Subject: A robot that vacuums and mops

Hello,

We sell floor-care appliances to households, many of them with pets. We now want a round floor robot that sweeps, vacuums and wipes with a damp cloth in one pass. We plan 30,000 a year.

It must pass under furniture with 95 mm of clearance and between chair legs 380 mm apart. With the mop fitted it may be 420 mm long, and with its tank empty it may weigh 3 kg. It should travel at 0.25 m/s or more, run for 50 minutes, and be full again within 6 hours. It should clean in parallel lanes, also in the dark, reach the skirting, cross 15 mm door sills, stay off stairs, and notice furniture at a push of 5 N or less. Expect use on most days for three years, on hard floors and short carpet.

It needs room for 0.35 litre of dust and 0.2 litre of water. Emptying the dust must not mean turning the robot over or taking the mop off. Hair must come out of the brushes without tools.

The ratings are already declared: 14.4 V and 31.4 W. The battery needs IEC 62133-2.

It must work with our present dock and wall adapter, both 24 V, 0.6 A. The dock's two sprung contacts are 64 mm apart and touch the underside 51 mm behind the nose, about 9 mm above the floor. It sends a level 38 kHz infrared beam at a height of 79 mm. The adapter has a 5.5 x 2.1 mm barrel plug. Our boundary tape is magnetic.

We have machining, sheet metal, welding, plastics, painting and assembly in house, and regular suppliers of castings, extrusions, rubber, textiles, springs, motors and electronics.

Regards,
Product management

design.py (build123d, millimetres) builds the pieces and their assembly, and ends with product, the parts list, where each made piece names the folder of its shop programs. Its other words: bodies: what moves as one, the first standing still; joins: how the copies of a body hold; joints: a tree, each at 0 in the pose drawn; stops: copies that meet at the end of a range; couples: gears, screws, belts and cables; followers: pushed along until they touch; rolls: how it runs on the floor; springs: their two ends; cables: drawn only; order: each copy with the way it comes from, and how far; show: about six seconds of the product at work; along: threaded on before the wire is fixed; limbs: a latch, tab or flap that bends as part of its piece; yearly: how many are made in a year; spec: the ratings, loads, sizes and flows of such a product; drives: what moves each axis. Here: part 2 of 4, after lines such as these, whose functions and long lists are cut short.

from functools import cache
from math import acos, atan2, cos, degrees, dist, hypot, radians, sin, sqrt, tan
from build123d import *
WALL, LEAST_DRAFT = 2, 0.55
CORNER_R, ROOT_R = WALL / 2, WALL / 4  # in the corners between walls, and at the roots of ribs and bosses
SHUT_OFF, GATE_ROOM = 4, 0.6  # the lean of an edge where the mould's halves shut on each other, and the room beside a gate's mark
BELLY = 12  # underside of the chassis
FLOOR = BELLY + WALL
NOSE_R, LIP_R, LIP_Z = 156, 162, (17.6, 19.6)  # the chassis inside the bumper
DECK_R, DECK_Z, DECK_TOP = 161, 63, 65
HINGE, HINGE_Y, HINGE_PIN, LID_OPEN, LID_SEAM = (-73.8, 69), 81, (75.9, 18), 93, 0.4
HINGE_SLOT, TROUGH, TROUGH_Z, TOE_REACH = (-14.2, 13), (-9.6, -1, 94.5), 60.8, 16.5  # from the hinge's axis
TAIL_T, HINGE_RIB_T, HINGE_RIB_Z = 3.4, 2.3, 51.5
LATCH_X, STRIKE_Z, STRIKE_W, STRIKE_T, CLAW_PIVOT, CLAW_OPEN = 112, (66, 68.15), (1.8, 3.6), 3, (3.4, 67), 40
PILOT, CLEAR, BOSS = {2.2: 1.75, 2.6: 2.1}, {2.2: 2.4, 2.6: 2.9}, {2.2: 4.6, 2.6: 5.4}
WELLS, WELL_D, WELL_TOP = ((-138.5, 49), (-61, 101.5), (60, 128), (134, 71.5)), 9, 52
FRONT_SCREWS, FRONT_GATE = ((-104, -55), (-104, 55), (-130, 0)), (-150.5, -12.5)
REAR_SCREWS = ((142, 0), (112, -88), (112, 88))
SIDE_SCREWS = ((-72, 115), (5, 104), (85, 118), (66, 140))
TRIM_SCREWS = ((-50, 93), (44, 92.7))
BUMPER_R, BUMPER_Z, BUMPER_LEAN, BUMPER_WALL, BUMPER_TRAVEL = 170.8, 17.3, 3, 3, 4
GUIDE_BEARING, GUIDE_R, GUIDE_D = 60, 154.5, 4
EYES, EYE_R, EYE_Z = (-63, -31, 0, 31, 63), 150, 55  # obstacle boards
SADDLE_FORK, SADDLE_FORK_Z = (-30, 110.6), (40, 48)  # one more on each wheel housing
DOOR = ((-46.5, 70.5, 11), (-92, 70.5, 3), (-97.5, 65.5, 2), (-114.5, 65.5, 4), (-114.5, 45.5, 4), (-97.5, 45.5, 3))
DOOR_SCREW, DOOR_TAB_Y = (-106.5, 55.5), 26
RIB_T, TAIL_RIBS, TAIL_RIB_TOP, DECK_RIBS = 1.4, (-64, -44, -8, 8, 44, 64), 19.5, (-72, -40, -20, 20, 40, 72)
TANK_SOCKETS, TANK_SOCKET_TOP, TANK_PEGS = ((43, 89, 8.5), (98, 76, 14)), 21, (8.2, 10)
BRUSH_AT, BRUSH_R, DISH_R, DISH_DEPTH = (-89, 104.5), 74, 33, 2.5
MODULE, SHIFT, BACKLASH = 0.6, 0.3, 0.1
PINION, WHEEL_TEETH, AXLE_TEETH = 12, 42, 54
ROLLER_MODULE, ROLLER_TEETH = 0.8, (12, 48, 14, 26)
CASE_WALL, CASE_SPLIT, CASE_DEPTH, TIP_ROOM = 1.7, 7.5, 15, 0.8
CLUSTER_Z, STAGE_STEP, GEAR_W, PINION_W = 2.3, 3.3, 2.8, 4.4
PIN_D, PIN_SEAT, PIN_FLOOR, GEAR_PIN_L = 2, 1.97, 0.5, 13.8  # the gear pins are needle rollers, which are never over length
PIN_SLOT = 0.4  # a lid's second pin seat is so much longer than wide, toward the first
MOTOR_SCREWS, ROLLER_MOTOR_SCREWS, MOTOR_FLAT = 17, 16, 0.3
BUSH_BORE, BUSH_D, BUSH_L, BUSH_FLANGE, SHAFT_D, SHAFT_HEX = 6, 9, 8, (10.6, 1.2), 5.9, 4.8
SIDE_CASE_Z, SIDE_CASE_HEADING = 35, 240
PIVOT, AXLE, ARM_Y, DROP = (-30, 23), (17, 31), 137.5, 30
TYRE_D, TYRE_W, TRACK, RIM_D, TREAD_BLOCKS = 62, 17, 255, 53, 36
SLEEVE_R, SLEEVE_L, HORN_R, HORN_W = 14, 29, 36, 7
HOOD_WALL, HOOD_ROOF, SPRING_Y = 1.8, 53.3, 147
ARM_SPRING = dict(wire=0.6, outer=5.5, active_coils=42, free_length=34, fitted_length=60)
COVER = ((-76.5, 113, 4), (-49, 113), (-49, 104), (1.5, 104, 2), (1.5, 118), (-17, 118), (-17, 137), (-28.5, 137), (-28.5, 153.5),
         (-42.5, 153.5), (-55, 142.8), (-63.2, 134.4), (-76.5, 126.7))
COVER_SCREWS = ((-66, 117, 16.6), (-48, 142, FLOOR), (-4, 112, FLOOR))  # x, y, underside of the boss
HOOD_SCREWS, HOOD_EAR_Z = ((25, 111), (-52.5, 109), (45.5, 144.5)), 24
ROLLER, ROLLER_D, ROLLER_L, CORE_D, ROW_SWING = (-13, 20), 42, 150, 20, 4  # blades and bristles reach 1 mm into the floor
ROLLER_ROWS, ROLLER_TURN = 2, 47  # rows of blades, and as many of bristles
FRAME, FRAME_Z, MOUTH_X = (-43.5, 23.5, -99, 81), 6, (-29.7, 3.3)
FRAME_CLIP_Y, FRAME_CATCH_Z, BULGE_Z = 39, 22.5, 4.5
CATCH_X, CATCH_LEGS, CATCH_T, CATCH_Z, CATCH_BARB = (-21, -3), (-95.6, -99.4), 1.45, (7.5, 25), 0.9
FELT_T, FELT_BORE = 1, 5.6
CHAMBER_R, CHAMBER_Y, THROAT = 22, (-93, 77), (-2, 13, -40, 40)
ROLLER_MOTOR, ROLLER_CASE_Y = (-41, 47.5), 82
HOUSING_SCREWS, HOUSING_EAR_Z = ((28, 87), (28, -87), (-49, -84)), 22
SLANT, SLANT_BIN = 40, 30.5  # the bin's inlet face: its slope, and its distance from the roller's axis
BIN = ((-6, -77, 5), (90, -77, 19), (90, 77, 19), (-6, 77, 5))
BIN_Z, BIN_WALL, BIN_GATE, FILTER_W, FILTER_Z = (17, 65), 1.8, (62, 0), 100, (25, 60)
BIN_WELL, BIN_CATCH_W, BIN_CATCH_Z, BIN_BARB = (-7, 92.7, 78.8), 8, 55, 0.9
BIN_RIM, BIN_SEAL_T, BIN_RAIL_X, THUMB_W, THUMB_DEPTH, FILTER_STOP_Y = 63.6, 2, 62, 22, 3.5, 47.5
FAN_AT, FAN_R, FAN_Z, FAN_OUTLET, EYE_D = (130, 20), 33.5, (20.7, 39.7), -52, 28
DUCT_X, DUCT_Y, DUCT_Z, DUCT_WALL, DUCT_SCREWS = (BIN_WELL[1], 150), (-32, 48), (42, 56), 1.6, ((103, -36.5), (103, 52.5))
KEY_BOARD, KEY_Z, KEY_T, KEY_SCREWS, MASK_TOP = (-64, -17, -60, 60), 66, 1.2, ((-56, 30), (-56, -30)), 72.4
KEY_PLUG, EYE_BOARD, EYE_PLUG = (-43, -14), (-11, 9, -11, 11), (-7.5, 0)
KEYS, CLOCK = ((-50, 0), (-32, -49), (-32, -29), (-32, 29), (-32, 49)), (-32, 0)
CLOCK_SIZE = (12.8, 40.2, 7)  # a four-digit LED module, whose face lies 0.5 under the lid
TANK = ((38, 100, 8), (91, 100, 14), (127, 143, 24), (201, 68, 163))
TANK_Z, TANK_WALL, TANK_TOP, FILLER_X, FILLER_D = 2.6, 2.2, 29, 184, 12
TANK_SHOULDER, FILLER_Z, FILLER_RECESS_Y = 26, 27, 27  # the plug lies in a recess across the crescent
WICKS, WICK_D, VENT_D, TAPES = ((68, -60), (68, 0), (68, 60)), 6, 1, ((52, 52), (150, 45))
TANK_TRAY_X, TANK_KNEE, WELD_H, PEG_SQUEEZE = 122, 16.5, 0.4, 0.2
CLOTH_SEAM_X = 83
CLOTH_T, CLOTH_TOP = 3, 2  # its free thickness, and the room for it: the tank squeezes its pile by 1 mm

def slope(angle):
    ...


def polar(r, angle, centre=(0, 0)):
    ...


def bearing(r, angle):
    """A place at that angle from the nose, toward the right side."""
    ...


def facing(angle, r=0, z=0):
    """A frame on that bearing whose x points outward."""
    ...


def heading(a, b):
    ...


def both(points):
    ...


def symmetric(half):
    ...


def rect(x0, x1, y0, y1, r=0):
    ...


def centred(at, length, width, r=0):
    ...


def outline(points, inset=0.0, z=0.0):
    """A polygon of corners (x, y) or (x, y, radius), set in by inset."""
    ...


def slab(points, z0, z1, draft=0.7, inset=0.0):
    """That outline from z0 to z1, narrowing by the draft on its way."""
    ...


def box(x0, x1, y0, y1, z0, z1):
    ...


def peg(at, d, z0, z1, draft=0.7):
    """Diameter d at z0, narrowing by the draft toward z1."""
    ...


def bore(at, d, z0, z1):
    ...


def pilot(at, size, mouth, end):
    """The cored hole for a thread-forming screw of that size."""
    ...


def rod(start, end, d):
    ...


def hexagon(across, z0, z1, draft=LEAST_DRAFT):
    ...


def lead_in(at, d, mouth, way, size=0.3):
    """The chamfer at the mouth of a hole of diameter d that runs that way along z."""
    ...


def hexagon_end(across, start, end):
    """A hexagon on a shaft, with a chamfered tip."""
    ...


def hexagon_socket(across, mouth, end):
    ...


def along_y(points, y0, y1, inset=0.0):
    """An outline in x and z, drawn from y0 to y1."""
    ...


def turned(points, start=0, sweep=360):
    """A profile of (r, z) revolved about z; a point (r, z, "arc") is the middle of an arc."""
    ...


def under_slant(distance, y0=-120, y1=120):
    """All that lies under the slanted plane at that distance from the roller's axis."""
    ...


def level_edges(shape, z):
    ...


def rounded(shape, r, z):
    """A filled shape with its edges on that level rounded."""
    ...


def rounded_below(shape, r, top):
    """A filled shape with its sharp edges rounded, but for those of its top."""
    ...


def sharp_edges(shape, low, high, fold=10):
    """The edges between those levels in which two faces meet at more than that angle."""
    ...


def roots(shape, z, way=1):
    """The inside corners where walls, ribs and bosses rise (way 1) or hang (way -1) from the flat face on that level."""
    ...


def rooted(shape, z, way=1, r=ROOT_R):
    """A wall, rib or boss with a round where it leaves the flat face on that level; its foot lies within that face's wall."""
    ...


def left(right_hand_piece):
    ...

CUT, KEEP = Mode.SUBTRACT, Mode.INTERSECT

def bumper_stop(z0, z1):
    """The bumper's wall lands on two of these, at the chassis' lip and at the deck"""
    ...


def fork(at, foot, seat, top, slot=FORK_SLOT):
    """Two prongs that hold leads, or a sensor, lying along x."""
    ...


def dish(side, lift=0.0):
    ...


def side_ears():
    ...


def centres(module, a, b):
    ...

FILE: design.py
def make_battery_door():
    rear = DOOR[0][0]
    with BuildPart() as door:
        add(slab(symmetric(DOOR), BELLY, FLOOR, 0))
        add([along_y([(rear - 2, FLOOR - 0.5), (rear - 0.1, FLOOR - 0.5), (rear - 0.1, FLOOR + 2.1), (rear + 1.4, FLOOR + 2.1), (rear + 1.4, FLOOR + 3.3),
                      (rear - 1.9, FLOOR + 3.3)], y - 6, y + 6)
             for y in (DOOR_TAB_Y, -DOOR_TAB_Y)])  # tabs
        add([slab(centred((x, 0), 1.2, 120), FLOOR - 0.5, FLOOR + 1.2, 0) for x in (-84, -65)])  # ribs under the cells
        with Locations(Plane.XY.offset(BELLY).location * Rot(180, 0, 0)), Locations(*both([DOOR_SCREW])):
            CounterBoreHole(CLEAR[2.6] / 2, 2.7, 0.7)
    return door.part


# ---------------------------------------------------------------- top frame
def bin_well(inset=0.0):
    """The well as a filled shape; with an inset, the room in it."""
    x0, x1, y = BIN_WELL
    shape = slab(symmetric([(x0, y, 5), (x1, y, 20)]), DECK_TOP + inset, BIN_Z[0] - WALL + inset, 0.7, inset - WALL - inset * slope(0.7))
    return rounded_below(shape - under_slant(SLANT_BIN - WALL - 0.1 + inset), CORNER_R + WALL - inset, DECK_TOP)


def eye_screws():
    return [bearing(EYE_R - 2, a) for a in EYES]


def trough(grow=0.0):
    """Room for the open lid's front edge; grown, its outside."""
    plan = rect(HINGE[0] + TROUGH[0], HINGE[0] + TROUGH[1], -TROUGH[2], TROUGH[2], 1)
    return rounded(slab(plan, DECK_Z + 0.5 if grow > 1 else DECK_TOP + 1, TROUGH_Z - grow, 0.7, -grow), ROOT_R + grow / 2, TROUGH_Z - grow)


def hinge_slot(side):
    (start, end), width, low = HINGE_SLOT, TAIL_T + 0.2, TROUGH_Z - 1.9
    ends = slab(rect(HINGE[0] + start, HINGE[0] + end, -100, 100), low, 75, -SHUT_OFF, (DECK_Z - low) * slope(SHUT_OFF))
    return ends & slab(centred((HINGE[0], side * HINGE_Y), 40, width), low, 75, -LEAST_DRAFT)


def hinge_ribs(side):
    """Two ribs under the deck, one each side of the lid's tail."""
    x = HINGE[0]
    profile = along_y([(x - 34, DECK_Z + 0.5), (x - 12, HINGE_RIB_Z), (x + 6, HINGE_RIB_Z), (x + 17.2, 59), (x + 17.5, DECK_Z + 0.5)], -100, 100)
    both_ribs, gap = (slab(centred((x, side * HINGE_Y), 80, width), DECK_Z + 0.5, 50, draft)
                      for width, draft in ((TAIL_T + 2 * HINGE_RIB_T, LEAST_DRAFT), (TAIL_T, -LEAST_DRAFT)))
    return rooted(profile & both_ribs, DECK_Z, -1) - gap


def hinge_eyes(side):
    x, z = HINGE
    profile = along_y([(x - 1.9, TROUGH_Z - 0.5), (x + 0.5, TROUGH_Z - 0.5), (x + 0.5, DECK_Z + 1), (x + 5, DECK_Z + 1), (x + 2.6, z + 2.3, 1.8),
                       (x - 1.8, z + 2.3, 1.8)], -100, 100)
    return profile & slab(rect(x - 5, x + 8, side * (HINGE_PIN[0] - 1.3), side * (HINGE_Y + 5)), TROUGH_Z - 1, 75, LEAST_DRAFT)


def make_top_frame():
    (x, z), sides = HINGE, (1, -1)
    hanging = [*((at, WELL_TOP) for at in both(WELLS)), *((at, EYE_Z) for at in eye_screws()), *((at, 50) for at in DUCT_SCREWS)]
    with BuildPart() as frame:
        with BuildSketch(Plane.XY.offset(DECK_Z)):
            Circle(DECK_R)
        extrude(amount=WALL)
        add([bin_well(), bumper_stop(DECK_Z, DECK_TOP)])
        fillet(roots(frame.part, DECK_Z, -1), CORNER_R)
        ribs = [slab(rect(-sqrt(130**2 - y * y), x + TROUGH[0] - 1, y - RIB_T / 2, y + RIB_T / 2), DECK_Z + 0.5, DECK_Z - 2.8) for y in DECK_RIBS]
        add([rooted(trough(1.8) + ribs, DECK_Z, -1), *map(hinge_ribs, sides)])
        add([bin_well(WALL), trough()], mode=CUT)
        add([rooted(peg(at, BOSS[2.6], low, DECK_Z, -0.7), DECK_Z, -1) for at, low in hanging] + [peg(at, BOSS[2.6], KEY_Z, DECK_Z - 4) for at in KEY_SCREWS]
            + [slab(centred((KEY_BOARD[1] - 3, y), 1.6, 10), DECK_TOP - 0.5, KEY_Z, 0) for y in (-45, 0, 45)] + [hinge_eyes(side) for side in sides])
        add([facing(a, EYE_R - 2 + EYE_BOARD[0]) * slab(rect(-1.7, -0.1, -7, 7), DECK_Z + 0.5, EYE_Z - 1.4, LEAST_DRAFT)
             for a in EYES])  # these aim the obstacle boards
        add([slab(rect(BIN_WELL[0] - 1, BIN[0][0] - 0.2, side * 60, side * 61.6), 53.6, DECK_TOP, LEAST_DRAFT)
             for side in sides])  # these guide the bin in
        add([slab(rect(BIN_RAIL_X - 1.6, BIN_RAIL_X - 0.12, side * (BIN[2][1] + 0.25), side * (BIN_WELL[2] + 0.5)), BIN_RIM - 1, BIN_Z[0] - 0.5, -LEAST_DRAFT)
             for side in sides])  # the bin's rails bear on these over its whole height
        add([peg(BIN_GATE, 8, BIN_Z[0], BIN_Z[0] - 0.5, 10), peg(FRONT_GATE, 8, DECK_TOP, DECK_TOP - GATE_ROOM, 10)],
            mode=CUT)  # room for the gate marks of the bin and the front panel
        add([hinge_slot(side) for side in sides] + [rod((x, side * (HINGE_PIN[0] - 0.1), z), (x, side * 100, z), PIN_D + 0.1) for side in sides], mode=CUT)
        add([pilot(at, 2.6, low, DECK_Z + 0.6) for at, low in hanging] + [pilot(at, 2.6, KEY_Z, DECK_Z - 4) for at in KEY_SCREWS], mode=CUT)
        guide = bearing(GUIDE_R, GUIDE_BEARING)
        add([*(bore(at, CLEAR[2.6], DECK_Z - 2, 70) for at in (*FRONT_SCREWS, *REAR_SCREWS, *both(SIDE_SCREWS))),
             *(bore(at, CLEAR[2.2], DECK_Z - 2, 70) for at in both(TRIM_SCREWS)),
             *(slab(rect(guide[0] - GUIDE_D / 2, guide[0] + GUIDE_D / 2 + BUMPER_TRAVEL + 0.8, y - 2.2, y + 2.2, 1.5), 60, 70, 0) for y in (guide[1], -guide[1])),
             *(slab([(-16, side * 114, 3), (54, side * 114, 3), (54, side * 143, 3), (44, side * 143), (44, side * 170), (-16, side * 170)], 60, 70, 0)
               for side in sides),
             slab(centred((LATCH_X, 0), 8.2, 10.2), 60, 70, 0), slab(rect(-165, -152, -4, 12, 2), 60, 70, 0),
             slab(centred(KEY_PLUG, 10, 18, 2), 60, 70, 0), slab(centred(CLOCK, CLOCK_SIZE[0] + 1, 24, 2), 60, 70, 0)], mode=CUT)
        add([slab(rect(*THROAT, 3), 15, 58, -0.7, -4.4) & under_slant(SLANT_BIN + 1), duct_body(-0.1) & box(90, 98, -60, 60, 30, 62)], mode=CUT)
    return frame.part


def duct_body(inset=0.0):
    (y0, y1), (z0, z1) = DUCT_Y, DUCT_Z
    lean = (DUCT_X[1] - DUCT_X[0]) * slope(0.7)
    rows = ((DUCT_X[0] - 3 * bool(inset), y0, y1, 0), (DUCT_X[0] + 6, y0 + 0.1, y1 - 0.1, lean / 10),
            (DUCT_X[1] - max(inset, 0), FAN_AT[1] - 16, FAN_AT[1] + 18, lean))
    return Solid.make_loft([Plane.YZ * outline(rect(a, b, z0 + h, z1 - h, 5), inset, x) for x, a, b, h in rows], ruled=True)


# ---------------------------------------------------------------- water tank
def tank_body(inset=0.0):
    """The tank as a filled shape: a flat tray under the tail and a crescent behind it. With an inset, the water's room."""
    levels = ((TANK_Z + TANK_WALL + WELD_H - inset, 0), (20, 0.8), (TANK_SHOULDER - inset * 0.3, 2.6), (TANK_TOP - inset, 6))
    shape = Solid.make_loft([outline(symmetric(TANK), inset + step, z) for z, step in levels], ruled=True)
    roof = BELLY - 0.3 - inset
    return shape - [turned([(0, roof), (159 + inset * 0.2, roof), (171 + inset, TANK_KNEE - inset * 0.6), (171.6 + inset, 50), (0, 50)], 180),
                    slab(rect(0, TANK_TRAY_X + inset, -160, 160), roof, 50, -1.5),
                    slab(rect(160, 220, -FILLER_RECESS_Y, FILLER_RECESS_Y), FILLER_Z - inset, TANK_TOP + 1, -20, -inset * 0.7)]


def make_tank_shell():
    pegs = both([(*at[:2], d) for at, d in zip(TANK_SOCKETS, TANK_PEGS)])
    roof, water = BELLY - 0.3, tank_body(TANK_WALL)
    round_tray = level_edges(water, roof - TANK_WALL).filter_by(lambda edge: edge.position_at(0.5).X < TANK_TRAY_X)
    along_crescent = (level_edges(water, TANK_TOP - TANK_WALL).sort_by(SortBy.LENGTH)[-2:] + level_edges(water, FILLER_Z - TANK_WALL).sort_by(SortBy.LENGTH)[-1:]
                      + level_edges(water, TANK_SHOULDER - TANK_WALL * 0.3))
    with BuildPart() as shell:
        add(tank_body())
        fillet(level_edges(shell.part, TANK_KNEE).filter_by(GeomType.CIRCLE), CORNER_R)
        add([peg(at, at[2], BELLY - 1, TANK_SOCKET_TOP - 1) + peg(at, at[2] - 0.3, TANK_SOCKET_TOP - 1, TANK_SOCKET_TOP, 30) for at in pegs])
        fillet(roots(shell.part, roof).filter_by(lambda edge: edge.is_closed), ROOT_R)
        add([water.fillet(CORNER_R, round_tray + along_crescent),
             *(rounded(peg(at, at[2] - 3.2, BELLY - 4, TANK_SOCKET_TOP - 2), ROOT_R, TANK_SOCKET_TOP - 2) for at in pegs)], mode=CUT)
        add(bore((FILLER_X, 0), FILLER_D, FILLER_Z - 3, FILLER_Z + 1), mode=CUT)
    return shell.part


def make_tank_base():
    top = TANK_Z + TANK_WALL
    with BuildPart() as base:
        add(slab(symmetric(TANK), TANK_Z, top, 0))
        add(slab(symmetric(TANK), top, top + 1.5, 0, TANK_WALL + 0.2) - slab(symmetric(TANK), top, top + 2, 0, TANK_WALL + 1.5))  # locates the shell
        # The energy director of the ultrasonic weld is drawn as moulded, before it melts down
        add(slab(symmetric(TANK), top, top + WELD_H, 45, TANK_WALL / 2 - 0.55) - slab(symmetric(TANK), top, top + WELD_H, -45, TANK_WALL / 2 + 0.55))
        add([slab(centred((x, y), 1.2, 46), top - 0.5, BELLY - 0.7 - WELD_H - TANK_WALL) for x in (78, 120) for y in (-42, 42)])  # baffles
        add([bore(at, WICK_D + 3, top - 0.5, top + 1.5) for at in WICKS])
        add([bore(at, WICK_D, 0, 10) for at in WICKS] + [slab(centred(at, 1.5, WICK_D + 4), top, top + 2, 0) for at in WICKS],
            mode=CUT)  # slots let the last water in
    return base.part


def make_peg_sleeve():
    """Four rubber ribs grip a rear peg of the tank."""
    d, grip, low, top = TANK_SOCKETS[1][2], TANK_PEGS[1] / 2 - PEG_SQUEEZE, BELLY + 0.5, TANK_SOCKET_TOP
    rib = along_y([(d / 2 - 1, low), (d / 2 - 1.6, low), (grip, low + 2), (grip - 0.1, top), (d / 2 - 1, top)], -1.2, 1.2) & slab(rect(0, d, -0.9, 0.9), low,
        top, -LEAST_DRAFT)
    with BuildPart() as sleeve:
        add(peg((0, 0), d - 0.14, low, top))
        add(peg((0, 0), d - 2.8, low, top), mode=CUT)
        add([Rot(0, 0, 45 + 90 * k) * rib for k in range(4)])
    return sleeve.part


def make_filler_plug():
    r = FILLER_D / 2
    with BuildPart() as plug:
        with BuildSketch(Plane.XY.offset(FILLER_Z)):
            SlotOverall(26, 17, rotation=90)
            SlotOverall(46, 9, rotation=90)
        extrude(amount=1.8)
        add(turned([(r - 2, FILLER_Z), (r + 0.35, FILLER_Z), (r + 0.35, FILLER_Z - 3.4), (r - 0.6, FILLER_Z - 5), (r - 1.8, FILLER_Z - 5)]))
        add(bore((0, 0), VENT_D, FILLER_Z, FILLER_Z + 2), mode=CUT)  # lets air in as the water seeps out
    return plug.part


def make_wick():
    with BuildPart() as wick:
        add(bore((0, 0), WICK_D + 0.8, 0, 5))
    return wick.part


def make_cloth():
    with BuildPart() as cloth:
        add(slab(symmetric(TANK), 0, CLOTH_T, 0, 3))
    return cloth.part


def make_cloth_binding():
    with BuildPart() as tape:
        add(slab(symmetric(TANK), 0, CLOTH_TOP + 0.3, 0, -1))
        add(slab(symmetric(TANK), -1, CLOTH_T + 1, 0, 3), mode=CUT)
        add(slab(centred((CLOTH_SEAM_X, 0), 6, 2 * TANK[0][1] - 2), -0.1, 0.3, 0))  # tapes the seam across the cloth
    return tape.part


def make_hook_and_loop():
    with BuildPart() as tape:
        add(slab(centred((0, 0), 20, 70, 3), CLOTH_TOP, TANK_Z, 0))
    return tape.part


# ---------------------------------------------------------------- gears and their cases
def tip_r(module, teeth, shift):
    return module * (teeth / 2 + 1 + shift)


def spur(module, teeth, shift, z0, z1):
    """Involute teeth of 20 degrees, the first one on +x."""
    pitch, angle = module * teeth / 2, radians(20)
    base, tip, root = pitch * cos(angle), tip_r(module, teeth, shift), pitch - module * (1.25 - shift)
    thickness = module * (radians(90) + 2 * shift * tan(angle)) - BACKLASH * 0.6
    half = lambda r: degrees(thickness / 2 / pitch + tan(angle) - angle - tan(acos(min(base / r, 1))) + acos(min(base / r, 1)))
    start = max(base, root)
    radii, edges = (start, start + (tip - start) * 0.45, tip), []
    for k in range(teeth):
        spot = lambda r, way, n=k: (*polar(r, 360 * n / teeth + way * half(r)), z0)
        edges += [Edge.make_three_point_arc(*(spot(r, -1) for r in radii)), Edge.make_line(spot(tip, -1), spot(tip, 1)),
                  Edge.make_three_point_arc(*(spot(r, 1) for r in reversed(radii))), Edge.make_line(spot(root, 1), spot(root, -1, k + 1))]
        if start > root:
            edges += [Edge.make_line(spot(root, -1), spot(start, -1)), Edge.make_line(spot(start, 1), spot(root, 1))]
    return Solid.extrude(Face(Wire(edges)), (0, 0, z1 - z0))


def between(a, b, from_a, from_b):
    """The place at those distances from a and b, to the left of the line from a to b."""
    span = dist(a, b)
    return polar(from_a, heading(a, b) + degrees(acos((from_a**2 + span**2 - from_b**2) / (2 * from_a * span))), a)


def meshed(spots, stages):
    """Frames of a train's shafts from the motor to the output, turned so that the teeth mesh; stages are (driving, driven) teeth."""
    angles = [0.0]
    for driver, driven, (small, large) in reversed(list(zip(spots, spots[1:], stages))):
        line = heading(driven, driver)
        angles.insert(0, line + 180 + 180 / small - (angles[0] - line) * large / small)
    return [Pos(*spot) * Rot(0, 0, angle) for spot, angle in zip(spots, angles)]


STAGE = centres(MODULE, PINION, WHEEL_TEETH)
LOBE_R = tip_r(MODULE, WHEEL_TEETH, -SHIFT) + TIP_ROOM + CASE_WALL

OUTPUT_Z = (CLUSTER_Z + 2 * STAGE_STEP, CLUSTER_Z + STAGE_STEP + GEAR_W + PINION_W)
MOTOR_PINION_Z = (1.9, CLUSTER_Z + GEAR_W + 0.1)
INNER_DEPTH = CASE_DEPTH - CASE_WALL

ARM_AXLE = (AXLE[0] - PIVOT[0], AXLE[1] - PIVOT[1])
ARM_SHAFTS = [(0, 0), polar(STAGE, 40), between(polar(STAGE, 40), ARM_AXLE, STAGE, centres(MODULE, PINION, AXLE_TEETH)), ARM_AXLE]
ARM_STAGES = [(PINION, WHEEL_TEETH), (PINION, WHEEL_TEETH), (PINION, AXLE_TEETH)]
ARM_LOBES = list(zip(ARM_SHAFTS, (SLEEVE_R, LOBE_R, LOBE_R, tip_r(MODULE, AXLE_TEETH, -SHIFT) + TIP_ROOM + CASE_WALL)))
ARM_EARS = [(-6.5, 16.5), (25.5, -4), (59.5, 25.5)]

SIDE_SHAFTS = [(0, 0), polar(STAGE, 30), polar(STAGE, -30), (0, 0)]
SIDE_STAGES = [(PINION, WHEEL_TEETH)] * 3
SIDE_LOBES = [(at, LOBE_R) for at in SIDE_SHAFTS[:3]]

ROLLER_STAGES = [ROLLER_TEETH[:2], ROLLER_TEETH[2:]]
ROLLER_MOTOR_AT = (ROLLER_MOTOR[0] - ROLLER[0], ROLLER[1] - ROLLER_MOTOR[1])
ROLLER_SHAFTS = [ROLLER_MOTOR_AT, between((0, 0), ROLLER_MOTOR_AT, centres(ROLLER_MODULE, *ROLLER_STAGES[1]), centres(ROLLER_MODULE, *ROLLER_STAGES[0])), (0, 0)]
ROLLER_LOBES = list(zip(ROLLER_SHAFTS, (14.3, *(tip_r(ROLLER_MODULE, large, -SHIFT) + TIP_ROOM + CASE_WALL for _, large in ROLLER_STAGES))))
ROLLER_EARS, ROLLER_FEET = [(-11.5, -38.5), (-34.5, -9)], [(16.5, 2.5), (16.8, -7)]


def motor_holes(shafts):
    return [polar((ROLLER_MOTOR_SCREWS if shafts == ROLLER_SHAFTS else MOTOR_SCREWS) / 2, heading(*shafts[:2]) + turn, shafts[0]) for turn in (90, -90)]


def ear(at, lobes, z0, z1):
    """A flat ear from that screw to the nearest lobe."""
    centre = min(lobes, key=lambda lobe: dist(at, lobe[0]) - lobe[1])[0]
    return Pos(*at) * Rot(0, 0, heading(at, centre)) * slab([(-3.2, -3.2, 3.1), (8, -3.2), (8, 3.2), (-3.2, 3.2, 3.1)], z0, z1, 0)


def hollow(lobes, floor):
    return [rounded(peg(at, 2 * (r - CASE_WALL), CASE_SPLIT, floor, 0.6), CASE_WALL / 2, floor) for at, r in lobes]


def pin_boss(at, floor, top):
    """Stands on the floor of a gearbox, with a rounded root."""
    return rooted(peg(at, 4.8, floor, top), floor, 1 if top > floor else -1, min(ROOT_R, 0.8 * abs(top - floor)))


def gear_case(lobes, shafts, bosses=(), feet=(), pin_seats=(), extras=()):
    """The motor's half of a gearbox: bosses take the lid's screws, feet let a screw through. Blind seats here and in the lid shut the pins in."""
    with BuildPart() as case:
        add([peg(at, 2 * r, CASE_SPLIT, 0, 0.6) for at, r in lobes] + list(extras))
        add([ear(at, lobes, CASE_SPLIT, CASE_SPLIT - 2) for at in (*bosses, *feet)])
        for at in bosses:
            centre = min(lobes, key=lambda lobe: dist(at, lobe[0]) - lobe[1])[0]
            add([peg(at, BOSS[2.2], CASE_SPLIT, 0), Pos(*at) * Rot(0, 0, heading(at, centre)) * slab(rect(0, 8, -1.3, 1.3), CASE_SPLIT, 0)])
        add(hollow(lobes, CASE_WALL), mode=CUT)
        add([pin_boss(at, CASE_WALL, top) for at, top in pin_seats])
        add([bore(at, PIN_SEAT, PIN_FLOOR, 8) for at, _ in pin_seats] + [pilot(at, 2.2, CASE_SPLIT, 0) for at in bosses] + [bore(at, CLEAR[2.6], 0, 8)
            for at in feet]
            + [bore(at, 2.7, -0.5, 2) for at in motor_holes(shafts)], mode=CUT)
        add([lead_in(at, PIN_SEAT, top, -1) for at, top in pin_seats], mode=CUT)
    return case.part


def gear_lid(lobes, ears, pin_seats, extras=()):
    """The first pin locates the lid and the second clocks it: its seat is a slot, which takes up the scatter of their distance."""
    first_pin, first_low = pin_seats[0]
    with BuildPart() as lid:
        add([peg(at, 2 * r, CASE_SPLIT, CASE_DEPTH, 0.6) for at, r in lobes] + [ear(at, lobes, CASE_SPLIT, CASE_SPLIT + 2) for at, _ in ears] + list(extras))
        add(hollow(lobes, INNER_DEPTH), mode=CUT)
        add([pin_boss(at, INNER_DEPTH, low) for at, low in pin_seats])
        add([peg(first_pin, PIN_D + 0.14, 8, CASE_DEPTH - PIN_FLOOR, LEAST_DRAFT), *(bore(at, CLEAR[size], 7, 10) for at, size in ears)], mode=CUT)
        add(lead_in(first_pin, PIN_D + 0.1, first_low, 1), mode=CUT)
        for at, low in pin_seats[1:]:
            for z, width, depth, taper in ((8, PIN_D + 0.14, CASE_DEPTH - PIN_FLOOR - 8, LEAST_DRAFT), (low, PIN_D + 0.7, 0.4, 45)):  # the slot and its lead-in
                with BuildSketch(Plane.XY.offset(z)):
                    with Locations(at):
                        SlotCenterToCenter(PIN_SLOT, width, heading(first_pin, at))
                extrude(amount=depth, taper=taper, mode=CUT)
    return lid.part


def cluster_seats(shafts):
    """Thrust faces of the two clusters: in the case, and in the lid."""
    lows = [CLUSTER_Z, CLUSTER_Z + STAGE_STEP]
    return [(at, z - 0.2) for at, z in zip(shafts[1:3], lows)], [(at, z + GEAR_W + PINION_W + 0.2) for at, z in zip(shafts[1:3], lows)]


def flatted(d, z0, z1):
    return bore((0, 0), d, z0, z1) - box(d / 2 - MOTOR_FLAT, d, -d, d, z0, z1)


def pinion(module, z0, z1, shaft):
    """It is pressed on as far as the shoulder where the shaft's flat ends."""
    with BuildPart() as gear:
        add(spur(module, PINION, SHIFT, z0, z1))
        add([flatted(shaft - 0.02, z0, z1), peg((0, 0), shaft + 0.6, z0, z0 + 0.4, 45) & slab(rect(-2, shaft / 2 - MOTOR_FLAT + 0.15, -2, 2), z0, z0 + 1, 25)], mode=CUT)
    return gear.part


def make_motor_pinion():
    return pinion(MODULE, *MOTOR_PINION_Z, 2)


def make_cluster_gear():
    with BuildPart() as gear:
        add([spur(MODULE, WHEEL_TEETH, -SHIFT, 0, GEAR_W), spur(MODULE, PINION, SHIFT, GEAR_W, GEAR_W + PINION_W)])
        add([bore((0, 0), PIN_D + 0.15, 0, 8), lead_in((0, 0), PIN_D + 0.15, 0, 1)], mode=CUT)
    return gear.part


def make_bush():
    """The flange lies between the case and the gear, so that the bush can leave neither way."""
    r, flange, shoulder = BUSH_D / 2, BUSH_FLANGE[0] / 2, BUSH_L - BUSH_FLANGE[1]
    with BuildPart() as bush:
        add(turned([(BUSH_BORE / 2, 0), (r - 0.5, 0), (r - 0.15, 0.25), (r, 0.25), (r, shoulder), (flange, shoulder), (flange, BUSH_L), (BUSH_BORE / 2, BUSH_L)]))
    return bush.part


def bush_boss(at, z0, z1):
    return peg(at, BUSH_D + 4, z0, z1)


def bush_seat(at, mouth, end, grip=2.8):
    """A recess for the flange at the mouth, a drafted lead-in, then the land that grips the bush."""
    way = 1 if mouth > end else -1
    land, shoulder = end + way * grip, end + way * (BUSH_L - BUSH_FLANGE[1])
    return [peg(at, BUSH_FLANGE[0] + 0.3, shoulder, mouth, -2), peg(at, BUSH_D - 0.09, land, shoulder, -1), bore(at, BUSH_D - 0.09, land, end)]


# ---------------------------------------------------------------- wheel modules
ARM_BUSH_Z, AXLE_END, AXLE_D, HUB_SCREW = -6, -12.3, 5.95, (2.5, 6)
AXLE_SHOULDER, AXLE_GEAR_Z = ARM_BUSH_Z - 0.3, (ARM_BUSH_Z + BUSH_L + 0.2, OUTPUT_Z[1])
# The arm swings on a steel pin outboard, and on the end of its sleeve inboard
ARM_PIN, ARM_PIN_Y, JOURNAL_R, JOURNAL_Y = (3, 10), 148, 13.8, (ARM_Y - SLEEVE_L + 1.8, 115)
SPRING_EYE, LUG_T = (0.8, 2.2), 2  # from the horn's middle, and its diameter


def arm_frame(side):
    """On the arm's inboard face at the pivot; z points outboard."""
    return Plane((PIVOT[0], side * ARM_Y, PIVOT[1]), (1, 0, 0), (0, side, 0)).location


def on_arm(side, points):
    return [(p[0], -side * p[1]) for p in points]


def horn(z0, z1):
    return slab([(-HORN_W / 2, 0), (HORN_W / 2, 0), (HORN_W / 2, HORN_R + HORN_W / 2, 3.4), (-HORN_W / 2, HORN_R + HORN_W / 2, 3.4)], z0, z1)


def hook_room(z0, z1):
    """Beside the lug, for the spring's hook."""
    return slab(rect(-1.6, HORN_W, HORN_R - 1.7, HORN_R + 1.7), z0, z1, -2)


@cache
def make_left_arm():
    with BuildPart() as arm:
        add(gear_case(ARM_LOBES, ARM_SHAFTS, ARM_EARS, pin_seats=cluster_seats(ARM_SHAFTS)[0], extras=[horn(CASE_SPLIT, CASE_SPLIT - 3.5)]))
        add(bush_boss(ARM_AXLE, 1, ARM_BUSH_Z))
        fillet(roots(arm.part, 0, -1), CASE_WALL / 2)
        add(peg((0, 0), 2 * (SLEEVE_R - CASE_SPLIT * slope(0.6)), 0, -SLEEVE_L + 2, 0.6))  # the sleeve is the arm's pivot
        add([rounded(peg((0, 0), 24.6, 0, -SLEEVE_L, -0.6), CASE_WALL / 2, 0), bore((0, 0), 6.5, -1, 2), *bush_seat(ARM_AXLE, CASE_WALL, ARM_BUSH_Z),
             hook_room(CASE_SPLIT - 1.2, CASE_SPLIT + 1)], mode=CUT)
    return arm.part


def make_right_arm():
    return left(make_left_arm())


@cache
def make_left_arm_lid():
    seat, face, lug, thrust = ARM_PIN_Y - ARM_Y, CASE_DEPTH + 0.8, SPRING_Y - ARM_Y, AXLE_GEAR_Z[1] + 0.2
    with BuildPart() as lid:
        add(gear_lid(ARM_LOBES, [(at, 2.2) for at in ARM_EARS], cluster_seats(ARM_SHAFTS)[1], [horn(CASE_SPLIT, CASE_SPLIT + 4)]))
        add([peg((0, 0), 6.6, INNER_DEPTH + 0.5, seat - 1.2), peg((0, 0), 7, CASE_DEPTH - 0.5, face), peg(ARM_AXLE, 10, INNER_DEPTH + 0.5, thrust)])
        add([peg((0, 0), ARM_PIN[0] + 0.14, face, seat, LEAST_DRAFT), lead_in((0, 0), ARM_PIN[0] + 0.14, face, -1),
             bore(ARM_AXLE, AXLE_D + 0.12, 12, 16), lead_in(ARM_AXLE, AXLE_D + 0.12, thrust, 1)], mode=CUT)
        add([hook_room(lug - LUG_T / 2, CASE_SPLIT - 1), hook_room(lug + LUG_T / 2, CASE_DEPTH), bore((SPRING_EYE[0], HORN_R), SPRING_EYE[1], 7, 12)], mode=CUT)
    return lid.part


def make_right_arm_lid():
    return left(make_left_arm_lid())


def axle_profile(end_r):
    r = AXLE_D / 2
    return [(0, AXLE_END), (end_r - 0.6, AXLE_END), (end_r, AXLE_END + 0.6), (end_r, AXLE_SHOULDER), (r, AXLE_SHOULDER), (r, CASE_DEPTH - 0.5),
            (r - 0.4, CASE_DEPTH - 0.1), (0, CASE_DEPTH - 0.1)]


def make_axle():  # knurled where the gear sits
    with BuildPart() as axle:
        add(turned(axle_profile(SHAFT_HEX / sqrt(3) + 0.02)))
        add(bore((0, 0), 8, AXLE_END, AXLE_SHOULDER) - hexagon(SHAFT_HEX, AXLE_END, AXLE_SHOULDER, 0), mode=CUT)
        add([bore((0, 0), HUB_SCREW[0], AXLE_END, AXLE_END + 5), bore((0, 0), 2.05, AXLE_END, AXLE_END + 6.5)], mode=CUT)
    return axle.part


def make_axle_gear():
    (low, high), land, seat = AXLE_GEAR_Z, AXLE_GEAR_Z[1] - 7, AXLE_D - 0.08
    with BuildPart() as gear:
        add([spur(MODULE, AXLE_TEETH, -SHIFT, *OUTPUT_Z), peg((0, 0), 10, OUTPUT_Z[0], low)])
        add([bore((0, 0), seat, land, high), peg((0, 0), seat, land, low, -1), lead_in((0, 0), seat + 0.1, low, 1)], mode=CUT)
    return gear.part


TYRE_Z = (TRACK / 2 - TYRE_W / 2 - ARM_Y, TRACK / 2 + TYRE_W / 2 - ARM_Y)


def wheel_rim():
    """The hub as a filled shape, with the splines that drive the tyre."""
    z0, z1, r = *TYRE_Z, RIM_D / 2
    return peg((0, 0), RIM_D, z1, z0) + [Rot(0, 0, 30 * k) * slab(rect(r - 1, r + 0.9, -1.2, 1.2), z1, z0 + 2.5) for k in range(12)]


def make_wheel_hub():
    z0, z1, r = *TYRE_Z, RIM_D / 2
    with BuildPart() as hub:
        add(wheel_rim())
        add(turned([(0, z1), (r - 1.7, z1), (r - 1.9, z0 + 2), (4.7, z0 + 2), (4.5, AXLE_SHOULDER), (0, AXLE_SHOULDER)]), mode=CUT)
        fillet(roots(hub.part, z0 + 2), CORNER_R)
        add([Rot(0, 0, 60 * k) * rooted(slab(rect(4, r - 1.6, -0.65, 0.65), z0 + 1, z0 + 8), z0 + 2) for k in range(6)])
        add([hexagon_socket(SHAFT_HEX + 0.14, AXLE_SHOULDER, AXLE_END), bore((0, 0), HUB_SCREW[0] + 0.2, z0, 0), peg((0, 0), 5.5, z0, AXLE_END - 2)], mode=CUT)
    return hub.part


def make_tyre():
    with BuildPart() as tyre:
        for row in (0, 1):
            with BuildSketch(Plane.XY.offset(TYRE_Z[0] + row * TYRE_W / 2)):
                with PolarLocations(TYRE_D / 2 - 1.5, TREAD_BLOCKS, row * 180 / TREAD_BLOCKS):
                    Rectangle(2.96, 3.2)
                Circle(TYRE_D / 2 - 1.5)
            extrude(amount=TYRE_W / 2)
        add(wheel_rim(), mode=CUT)
    return tyre.part


def vault(x0, x1, y0, y1, top, r, grow):
    """A room with a round roof and drafted walls; grown, its outside."""
    roof = along_y([(x0 - 0.3, 0), (x1 + 0.3, 0), (x1 + 0.3, top, r), (x0 - 0.3, top, r)], y0 - 5, y1 + 5, -grow)
    shape = roof & slab(rect(x0, x1, y0, y1), FLOOR - (0 if grow else 1), top + 5, 0.6, -grow)
    return shape if grow else shape.fillet(HOOD_WALL / 2, sharp_edges(shape, FLOOR, 99, 60))


def hood_rooms(grow=0.0):
    x, z = PIVOT
    saddle = SLEEVE_R + 0.2
    return [vault(-17, 51, 117.6, 137.6, AXLE[1] + TYRE_D / 2 + 1.5, 33, grow), vault(-44.6, 39, 136.7, 153.6, HOOD_ROOF, 3, grow),
            vault(x - saddle - 0.1, x + saddle + 0.1, 107.8 if grow else 100, 138, z + saddle, saddle + 0.3, grow)]


def hood_relief():
    """Room for the side wall of the chassis."""
    return slab([(-60, 139), (-44, 152.9), (36, 152.9), (36, 151), (60, 151), (60, 160), (-60, 160)], LIP_Z[1] + 0.2, 10, -SHUT_OFF)


def arch(r, y0, y1):
    """Round over the arm's pivot, and open below it."""
    x, z = PIVOT
    return along_y([(x - r - 0.2, 5), (x + r + 0.2, 5), (x + r - 0.13, z + r, r - 0.2), (x - r + 0.13, z + r, r - 0.2)], y0, y1)


def saddle_band(r, y0, y1):
    x = PIVOT[0]
    return (arch(SLEEVE_R + 1.4, y0 - 1, y1 + 1) & slab(rect(x - 20, x + 20, y0, y1), FLOOR, 45, -LEAST_DRAFT)) - arch(r, y0 - 2, y1 + 2)


def arm_pin_boss():
    x, z = PIVOT
    return along_y([(x - 3.6, LIP_Z[1] + 0.2), (x + 3.6, LIP_Z[1] + 0.2), (x + 3.4, z + 3.4, 3.3), (x - 3.4, z + 3.4, 3.3)], 150, 160) \
        & slab(rect(x - 5, x + 5, 154.5, ARM_PIN_Y + ARM_PIN[1]), LIP_Z[1], z + 5)


def spring_ends(side):
    x, z = PIVOT[0] + HORN_W / 2, PIVOT[1] + HORN_R
    return (x, side * SPRING_Y, z), (x + ARM_SPRING["fitted_length"], side * SPRING_Y, z)


# The plunger follows the arm's horn until the wheel has dropped 13 mm, which no threshold lets it do.
DROP_SWITCH, PLUNGER_TRAVEL, SWITCH_PEG, SWITCH_EAR = (-41, 143), 10, (1, 0), (3, 6.4)


@cache
def make_right_wheel_housing():
    top, post = HOOD_ROOF + HOOD_WALL, spring_ends(1)[1]
    (front, front_y, front_z), (rear_ear, front_ear, outer_ear) = COVER_SCREWS[0], HOOD_SCREWS
    vaults = hood_rooms(HOOD_WALL)
    in_valley = lambda edge: sum(one.distance_to(edge.position_at(0.5)) < 0.01 for one in vaults) > 1
    with BuildPart() as hood:
        add(vaults)
        fillet(sharp_edges(hood.part, 34, 99, 45).filter_by(in_valley), ROOT_R)
        add([peg((x, y), BOSS[2.6], z + 9, z, -0.7) for x, y, z in COVER_SCREWS]
            + [slab(rect(front, -44, front_y - 2.5, front_y + 2.5), front_z, front_z + 2.5, 0), slab(rect(-5.2, -2.8, 112, 117), FLOOR, FLOOR + 9),
               slab(rect(rear_ear[0] - 4.2, rear_ear[0] + 4.2, rear_ear[1] - 4.2, 117.5, 3), HOOD_EAR_Z, HOOD_EAR_Z + 2, 0),
               slab(rect(front_ear[0] - 3.5, -41, front_ear[1] - 3, front_ear[1] + 3.5, 2.5), HOOD_EAR_Z, HOOD_EAR_Z + 2, 0),
               slab([(39.5, 138), (outer_ear[0] + 4.2, 138), (outer_ear[0] + 4.2, outer_ear[1] + 4.2, 4), (39.5, outer_ear[1] + 4.2)], HOOD_EAR_Z,
                    HOOD_EAR_Z + 2, 0), arm_pin_boss(), fork(SADDLE_FORK, PIVOT[1] + SLEEVE_R + 1, *SADDLE_FORK_Z),
               slab(rect(post[0], post[0] + 2.5, SPRING_Y - 4.5, SPRING_Y + 4.5), top - 0.5, post[2] + 3.3)])
        add([along_y([(-4, top - 0.5), (post[0] + 1, top - 0.5), (post[0] + 1, post[2] + 2.5), (-4, top + 1)], SPRING_Y + side * 3.5, SPRING_Y + side * 5.4)
             & slab(rect(-10, 50, SPRING_Y + side * 3.6, SPRING_Y + side * 5.3), top - 1, 70) for side in (1, -1)])  # gussets of the spring's post
        add(hood_rooms(), mode=CUT)
        add([saddle_band(JOURNAL_R, JOURNAL_Y[0] - 1, JOURNAL_Y[1]), saddle_band(JOURNAL_R - 1, JOURNAL_Y[0] - 1.9, JOURNAL_Y[0] - 0.2)])  # journal and thrust lip
        add([peg(at, 8, HOOD_EAR_Z, HOOD_EAR_Z - 1.5) - peg(at, BOSS[2.6] + 0.1, HOOD_EAR_Z, HOOD_EAR_Z - 2, -8)
             for at in (rear_ear, outer_ear)])  # these collars locate it on the chassis' bosses
        add(rod((PIVOT[0], 150, PIVOT[1]), (PIVOT[0], 165, PIVOT[1]), ARM_PIN[0] - 0.04), mode=CUT)
        add(slab(centred((AXLE[0], 141.6), 8, 3), AXLE[1] + ARM_LOBES[3][1] - 0.03, HOOD_ROOF + 0.5, -0.7))  # the arm's upper stop
        switch_peg, switch_ear = ((DROP_SWITCH[0] + x, DROP_SWITCH[1] + y) for x, y in (SWITCH_PEG, SWITCH_EAR))
        add(peg(switch_ear, BOSS[2.2], HOOD_ROOF + 0.5, top - 7.2))
        stop = polar(HORN_R, 90 - DROP, PIVOT)[0] + HORN_W / 2
        add([box(PIVOT[0] - HORN_W / 2 - 0.7, stop, 140.8, SPRING_Y, HOOD_ROOF - 1, 60),
             box(PIVOT[0] - HORN_W / 2 - 0.7, post[0] - 3, SPRING_Y - 3.4, SPRING_Y + 3.4, HOOD_ROOF - 1, 60),
             box(post[0] - 1, post[0] + 4, SPRING_Y - 0.6, SPRING_Y + 0.6, post[2] - 0.5, 70), hood_relief(),
             *(pilot((x, y), 2.6, z, z + 9) for x, y, z in COVER_SCREWS), *(bore(at, CLEAR[2.6], HOOD_EAR_Z - 1, HOOD_EAR_Z + 3) for at in HOOD_SCREWS),
             bore(switch_peg, 1.8, HOOD_ROOF - 1, 60), pilot(switch_ear, 2.2, top, top - 7.2)], mode=CUT)
    return hood.part


def make_left_wheel_housing():
    return left(make_right_wheel_housing())


TAPE_SENSOR = (-53, 127)


@cache
def make_right_wheel_cover():
    x, z = PIVOT
    with BuildPart() as cover:
        add([slab(COVER, BELLY, FLOOR, 0), rod((x, 104, z), (x, 154, z), 2 * SLEEVE_R + 4) & slab(COVER, 0, BELLY + 1, -0.7, 0.2),
             dish(1, WALL) & slab(COVER, BELLY + 1, 20, 0)])
        add([dish(1), rod((x, 105.8, z), (x, 155, z), 2 * SLEEVE_R + 0.4)], mode=CUT)
        add(slab(rect(x - 12, x + 12, *JOURNAL_Y), z - SLEEVE_R - 1, FLOOR, LEAST_DRAFT) & rod((x, 105, z), (x, 120, z), 2 * SLEEVE_R + 2)
            - rod((x, 105, z), (x, 120, z), 2 * JOURNAL_R))  # the lower part of the arm's journal
        add(bore(COVER_SCREWS[0], 7.4, BELLY + 2.6, COVER_SCREWS[0][2]))
        add([bore(at, CLEAR[2.6], 10, 18) for at in COVER_SCREWS] + [bore(at, 5.4, 10, at[2] - 1.4) for at in COVER_SCREWS], mode=CUT)
        with BuildSketch(Plane.XY.offset(BELLY)):  # windows of the tape sensor
            with Locations(TAPE_SENSOR), GridLocations(0, 5.5, 1, 3):
                Rectangle(7, 4.3)
        extrude(amount=0.6, mode=CUT)
    return cover.part


def make_left_wheel_cover():
    return left(make_right_wheel_cover())


def coil(spring):
    with BuildPart() as tube:
        with BuildSketch():
            Circle(spring["outer"] / 2)
            Circle(spring["outer"] / 2 - spring["wire"], mode=CUT)
        extrude(amount=spring["fitted_length"])
    return tube.part


def make_arm_spring():
    return coil(ARM_SPRING)


# ---------------------------------------------------------------- side brushes
SIDE_BUSH_Z, SIDE_SHAFT_END = OUTPUT_Z[1] + 0.2, 26.6
BRUSH_GEAR_Z, THRUST_RIB = OUTPUT_Z[1] - 2.5, (5, 6.6, 150, 110)  # the rib's radii, start and sweep
# A free tuft would end 8 mm under the floor, which bends it up
TUFT_ROOT, TUFT_DROOP, TUFT_D, TUFT_T, BRUSH_ARM_R, BRUSH_WAIST = (12, 9), 15, 3, 2.2, 21, 11
BRUSH_ARM = [(8, 6.9), (BRUSH_ARM_R - 0.1, 4.1), (BRUSH_ARM_R, 9.2), (13, 12), (8, 12)]
BEAD_Z, BEAD_D, BEAD_H = 12.3, 1.6, 0.24  # two spring fingers of the hub click onto its shaft, with about 15 N
FINGER_W, FINGER_T, FINGER_ROOT, SLIT_W = 2.3, 1.5, 7, 1


def bead(k, z, length):
    """Lies across that flat of the brush's hexagon."""
    r = SHAFT_HEX / 2 - 0.04 - BEAD_H + BEAD_D / 2
    return Rot(0, 0, 30 + 60 * k) * rod((r, -length / 2, z), (r, length / 2, z), BEAD_D)


def make_side_gear_case():  # a curved rib takes the upward thrust of the brush gear
    (inner, outer, start, sweep), top = THRUST_RIB, BRUSH_GEAR_Z - 0.1
    with BuildPart() as case:
        add(gear_case(SIDE_LOBES, SIDE_SHAFTS, feet=side_ears(), pin_seats=cluster_seats(SIDE_SHAFTS)[0]))
        add(bore((0, 0), 6.5, -1, 2), mode=CUT)
        add(turned([(inner - 0.1, 1), (outer + 0.1, 1), (outer, top), (inner, top)]) & slab([(0, 0), *(polar(20, start + k * sweep / 2) for k in range(3))], 1, top))
        fillet(roots(case.part, CASE_WALL).filter_by(lambda edge: edge.position_at(0.5).length < outer + 1), ROOT_R)
    return case.part


def make_side_gear_lid():
    with BuildPart() as lid:
        add(gear_lid(SIDE_LOBES, [(at, 2.6) for at in side_ears()], cluster_seats(SIDE_SHAFTS)[1]))
        add(bush_boss((0, 0), CASE_DEPTH - 1, SIDE_BUSH_Z + BUSH_L))
        fillet(roots(lid.part, CASE_DEPTH), ROOT_R)
        add(bush_seat((0, 0), SIDE_BUSH_Z, SIDE_BUSH_Z + BUSH_L, 2), mode=CUT)
    return lid.part


def make_brush_gear():
    with BuildPart() as gear:
        add([spur(MODULE, WHEEL_TEETH, -SHIFT, BRUSH_GEAR_Z, OUTPUT_Z[1]), peg((0, 0), SHAFT_D, OUTPUT_Z[1], SIDE_BUSH_Z + BUSH_L + 0.3, LEAST_DRAFT),
             hexagon_end(SHAFT_HEX, SIDE_BUSH_Z + BUSH_L, SIDE_SHAFT_END)])
        add([peg((0, 0), 2.2, SIDE_SHAFT_END, OUTPUT_Z[1] - 0.5), *(bead(k, SIDE_CASE_Z - BEAD_Z, 3.2) for k in range(6))], mode=CUT)
    return gear.part


def tuft_frame(k):
    """At the root of a tuft, x along the bristles."""
    return Rot(0, 0, 120 * k) * Pos(TUFT_ROOT[0], 0, TUFT_ROOT[1]) * Rot(0, TUFT_DROOP, 0)


def brush_hub(drilled):
    top, socket, flat = SIDE_CASE_Z - SIDE_BUSH_Z - BUSH_L - 0.3, SIDE_CASE_Z - SIDE_SHAFT_END, SHAFT_HEX / 2
    slits = [slab(rect(1, 5.5, side * FINGER_W / 2, side * (FINGER_W / 2 + SLIT_W)), FINGER_ROOT, top + 1, -LEAST_DRAFT) for side in (1, -1)]
    behind = slab(rect(flat + FINGER_T, 5.5, -FINGER_W / 2 - 0.5, FINGER_W / 2 + 0.5), FINGER_ROOT, top + 1, -LEAST_DRAFT)
    with BuildPart() as hub:
        add(turned([(0, 5), (4.2, 5), (4.6, 5.4), (4.8, 5), (10.3, 7, "arc"), (13.5, BRUSH_WAIST), (13.5, top), (0, top)]))
        add([Rot(0, 0, 120 * k) * (along_y(BRUSH_ARM, -4, 4) & slab(rect(0, 30, -2.5, 2.5), 13, 3)) for k in range(3)])
        add(turned([(4.9, top), (5, 7.2), (9.2, 8.6, "arc"), (11.6, 11.6), (11.7, top)])
            - [Rot(0, 0, 120 * k) * slab(rect(TUFT_ROOT[0] - 2, 14, -2.4, 2.4), 5, 12) for k in range(3)], mode=CUT)
        add([hexagon_socket(SHAFT_HEX + 0.04, top, FINGER_ROOT), *(Rot(0, 0, turn) * cut for turn in (30, 210) for cut in (*slits, behind))], mode=CUT)
        add([peg((0, 0), 3.4, FINGER_ROOT - 0.5, socket - 0.1), *(bead(k, BEAD_Z, FINGER_W - 0.3) for k in (0, 3))])
        if drilled:
            add([tuft_frame(k) * rod((0, 0, 0), (12, 0, 0), TUFT_D) for k in range(3)], mode=CUT)
    return hub.part


def make_brush_hub():
    return brush_hub(True)


def make_tuft():
    neck, strands, half = BRUSH_ARM_R - TUFT_ROOT[0] + 1.2, 6, TUFT_T / 2
    start, z = polar(neck, -TUFT_DROOP, TUFT_ROOT)
    bend_r = (z - half) / (1 - cos(radians(TUFT_DROOP)))
    centre = (start + bend_r * sin(radians(TUFT_DROOP)), bend_r + half)
    fan = [(start, -1.8)]
    for k in range(strands):
        y = -6 + 12 * k / strands
        fan += [(BRUSH_R, y + 0.25), (BRUSH_R, y + 1.75)] + ([(BRUSH_R * 0.54, (y + 2) * 0.56)] if k < strands - 1 else [])
    with BuildPart() as tuft:
        with BuildSketch(Plane.XZ):
            with BuildLine():
                for r in (bend_r - half, bend_r + half):
                    CenterArc(centre, r, 270 - TUFT_DROOP, TUFT_DROOP)
                Polyline((centre[0], 0), (BRUSH_R + 1, 0), (BRUSH_R + 1, TUFT_T), (centre[0], TUFT_T))
                Line(*(polar(r, 270 - TUFT_DROOP, centre) for r in (bend_r - half, bend_r + half)))
            make_face()
        extrude(amount=7, both=True)
        add(slab([*fan, (start, 1.8)], -1, 12, 0) & bore((0, 0), 2 * BRUSH_R - 0.2, -2, 13), mode=KEEP)
        add(tuft_frame(0) * rod((0, 0, 0), (neck + 1, 0, 0), TUFT_D + 0.04))
    return tuft.part


# ---------------------------------------------------------------- roller
CORE_END, GROOVE_X, GROOVE_W, CAP_HEX, CAP_PLUG, CAP_T = ROLLER_L / 2 - 0.5, 7.6, 2, 12.4, 6, 1.6
BLOCK, BLOCK_Y, BEARING_Y = 15, (-86, -77), -82
ROLLER_BUSH_Z, ROLLER_SHAFT_END = -5, -11
CHAMBER = [(-35.3, 12), (-35, 42, CHAMBER_R - 0.2), (-5, 42, CHAMBER_R - 0.2), (17.3, 23.3, 3), (17.5, 12)]
THROAT_TOP = SLANT_BIN - 2.1


def roller_frame_at(y):
    """On the roller's axis; z points to the right."""
    return Plane((ROLLER[0], y, ROLLER[1]), (1, 0, 0), (0, 1, 0)).location


def row_offset(z):
    """The V of a blade or bristle row."""
    return ROW_SWING * (1 - 2 * abs(z) / CORE_END)


def row_tip(z, r):
    return polar(r, heading((0, 0), (GROOVE_X + 0.6, row_offset(z))))


def row_root(x1, reach=CORE_END):
    edge = [(row_offset(z), z) for z in (-reach, 0, reach)]
    return Plane.YZ * slab([(t - GROOVE_W / 2, z) for t, z in edge] + [(t + GROOVE_W / 2, z) for t, z in reversed(edge)], GROOVE_X, x1, 0)


def make_roller_core():
    with BuildPart() as core:
        Cylinder(CORE_D / 2, 2 * CORE_END)
        add([Rot(0, 0, 180 / ROLLER_ROWS * k) * row_root(12, CORE_END + 1) for k in range(2 * ROLLER_ROWS)], mode=CUT)
        for end in (1, -1):
            add([peg((0, 0), CAP_HEX - 0.2, end * CORE_END, end, LEAST_DRAFT), Rot(0, 0, 30) * hexagon(CAP_HEX, end * CORE_END, end * (CORE_END - CAP_PLUG))],
                mode=CUT)
    return core.part


def blade_stations():
    return [k * (CORE_END - 0.5) / 2 for k in range(-2, 3)]


def make_roller_blade():
    sections = []
    for z in blade_stations():
        t, (x, y), half = row_offset(z), row_tip(z, ROLLER_D / 2 - 0.25), GROOVE_W / 2
        sections.append(outline([(GROOVE_X, t - half), (10.1, t - half), (x, y - 0.5), (x, y + 0.5), (10.1, t + half), (GROOVE_X, t + half)], 0, z))
    with BuildPart() as blade:
        add(Solid.make_loft(sections, ruled=True))
        add(box(10.3, 25, -15, 15, -3.2, 3.2), mode=CUT)  # passes the guard bar
    return blade.part


def make_bristle_row():
    with BuildPart() as row:
        add(row_root(10.4, CORE_END - 0.5))
        for end in (1, -1):
            spots = [(Vector(10.2, row_offset(z), z), Vector(*row_tip(z, ROLLER_D / 2 - 0.25), z)) for z in (end * (5.5 + 4.4 * k) for k in range(15))]
            add([Solid.make_cone(0.8, 1.7, (tip - root).length, Plane(root, z_dir=tip - root)) for root, tip in spots])
    return row.part


def roller_cap():
    with BuildPart() as cap:
        add([bore((0, 0), CORE_D, 0, CAP_T), Rot(0, 0, 30) * hexagon(CAP_HEX + 0.04, 0, -CAP_PLUG)])
    return cap.part


def make_drive_cap():
    with BuildPart() as cap:
        add(roller_cap())
        add(Rot(0, 0, -ROLLER_TURN) * hexagon_socket(SHAFT_HEX + 0.1, CAP_T, -4), mode=CUT)
    return cap.part


def make_idle_cap():
    with BuildPart() as cap:
        add([roller_cap(), bore((0, 0), FELT_BORE + 0.2, 0, CAP_T + FELT_T), bore((0, 0), 5, 0, -BEARING_Y - 4 - CORE_END)])
        add([bore((0, 0), 2.92, -4.6, 5), turned([(3.1, -CAP_PLUG), (3.2, -0.4), (4.6, -0.4), (4.7, -CAP_PLUG)])], mode=CUT)
    return cap.part


def make_felt_washer():  # rubs on the shaft and on the end cap, and keeps hair out of the roller's bearings
    return make_ring(FELT_BORE, 12.8, FELT_T)


def make_bearing_block():
    with BuildPart() as block:
        add(slab(centred((0, 0), BLOCK, BLOCK, 2), BLOCK_Y[1], BLOCK_Y[0], 0.6))
        add([bore((0, 0), 9.96, BEARING_Y, BEARING_Y + 2.8), peg((0, 0), 9.96, BEARING_Y + 2.8, BLOCK_Y[1], -2),
             peg((0, 0), 7.6, BEARING_Y, BEARING_Y - 2.2, 5)], mode=CUT)
    return block.part


def chamber(grow=0.0, y0=CHAMBER_Y[0], y1=CHAMBER_Y[1]):
    """The roller's room; grown, its outside."""
    shape = along_y(CHAMBER, y0 - 5, y1 + 5, -grow) & slab(rect(-60, 40, y0 - 0.2, y1 + 0.2), FLOOR - (0 if grow else 1), 50, 0.6, -grow)
    return shape.fillet(CORNER_R + grow, sharp_edges(shape, FLOOR, 50))


def drive_arch():
    x, z = ROLLER
    return along_y([(x - 7.4, 10), (x + 7.4, 10), (x + 6.3, z + 6.6, 6.5), (x - 6.3, z + 6.6, 6.5)], CHAMBER_Y[1] - 1, CHAMBER_Y[1] + 4)

def make_roller_housing():
    (y0, y1), (x, z) = CHAMBER_Y, ROLLER
    hood, flange = chamber(WALL), rect(FRAME[0] - 0.5, FRAME[1] + 1.5, y0 - 3.4, y1 + 2)
    with BuildPart() as housing:
        add([hood, slab(rect(*THROAT, 2), 24, 60, 0.6, -3.3) & under_slant(THROAT_TOP)])
        fillet(sharp_edges(housing.part, FLOOR, 50).filter_by(lambda edge: hood.distance_to(edge.position_at(0.5)) < 0.01), ROOT_R)  # round the throat
        add([slab(flange, FLOOR, FLOOR + 2, 0), rooted(hood, FLOOR + 2, 1, CORNER_R) & slab(flange, FLOOR, FLOOR + 4, 0)])
        for at in HOUSING_SCREWS:
            add([peg(at, 9.6, FLOOR, HOUSING_EAR_Z + 2),
                 slab(centred((at[0] - 3 * (1 if at[0] > 0 else -1), at[1] - 6 * (1 if at[1] > 0 else -1)), 8, 10), FLOOR, FLOOR + 2, 0)])
        add([roller_frame_at(ROLLER_CASE_Y) * peg(at, 4.8, CASE_SPLIT - 2, y1 + 1 - ROLLER_CASE_Y, -LEAST_DRAFT) for at in ROLLER_FEET])
        add([chamber(0, y0, -84.4), chamber(0, -82.6, y1), slab(rect(*THROAT, 2), 22, 60, 0.6, -0.2)], mode=CUT)  # the wall between is the bearing block's saddle
        add([slab(centred((x, -83.5), BLOCK + 0.3, 5), 10, z + BLOCK / 2, LEAST_DRAFT, -0.1), drive_arch(),
             *(peg(at, BOSS[2.6] + 0.6, FLOOR - 1, HOUSING_EAR_Z) for at in HOUSING_SCREWS), *(bore(at, CLEAR[2.6], 15, 25) for at in HOUSING_SCREWS),
             *(lead_in(at, BOSS[2.6] + 0.5, FLOOR, 1, ROOT_R) for at in HOUSING_SCREWS),
             *(roller_frame_at(ROLLER_CASE_Y) * pilot(at, 2.6, CASE_SPLIT - 2, y1 + 1.5 - ROLLER_CASE_Y) for at in ROLLER_FEET),
             *(box(edge - 3.2, edge + 3.2, y - 4.5, y + 4.5, 10, 18) for edge in FRAME[:2] for y in (FRAME_CLIP_Y, -FRAME_CLIP_Y)),
             box(CATCH_X[0] - 1, CATCH_X[1] + 1, y0 - 5, CATCH_LEGS[0] + 0.35, 10, 18)], mode=CUT)
    return housing.part


ROLLER_CLUSTER_Z, ROLLER_PINION_Z = (2.3, 8.6, 12), (8, 12.6)


def make_roller_gear_case():
    with BuildPart() as case:
        add(gear_case(ROLLER_LOBES, ROLLER_SHAFTS, ROLLER_EARS, ROLLER_FEET, [(ROLLER_SHAFTS[1], ROLLER_CLUSTER_Z[0] - 0.2)]))
        add([bush_boss((0, 0), 1, ROLLER_BUSH_Z), bush_boss((0, 0), 1, ROLLER_BUSH_Z + BUSH_L - 0.2)])
        add([*bush_seat((0, 0), ROLLER_BUSH_Z + BUSH_L - 0.2, ROLLER_BUSH_Z), bore(ROLLER_MOTOR_AT, 10.1, -1, 2)], mode=CUT)
    return case.part


def make_roller_gear_lid():
    return gear_lid(ROLLER_LOBES, [(at, 2.2) for at in ROLLER_EARS] + [(at, 2.6) for at in ROLLER_FEET], [(ROLLER_SHAFTS[1], ROLLER_CLUSTER_Z[2] + 0.2)])


def make_roller_pinion():
    return pinion(ROLLER_MODULE, *ROLLER_PINION_Z, 2.3)
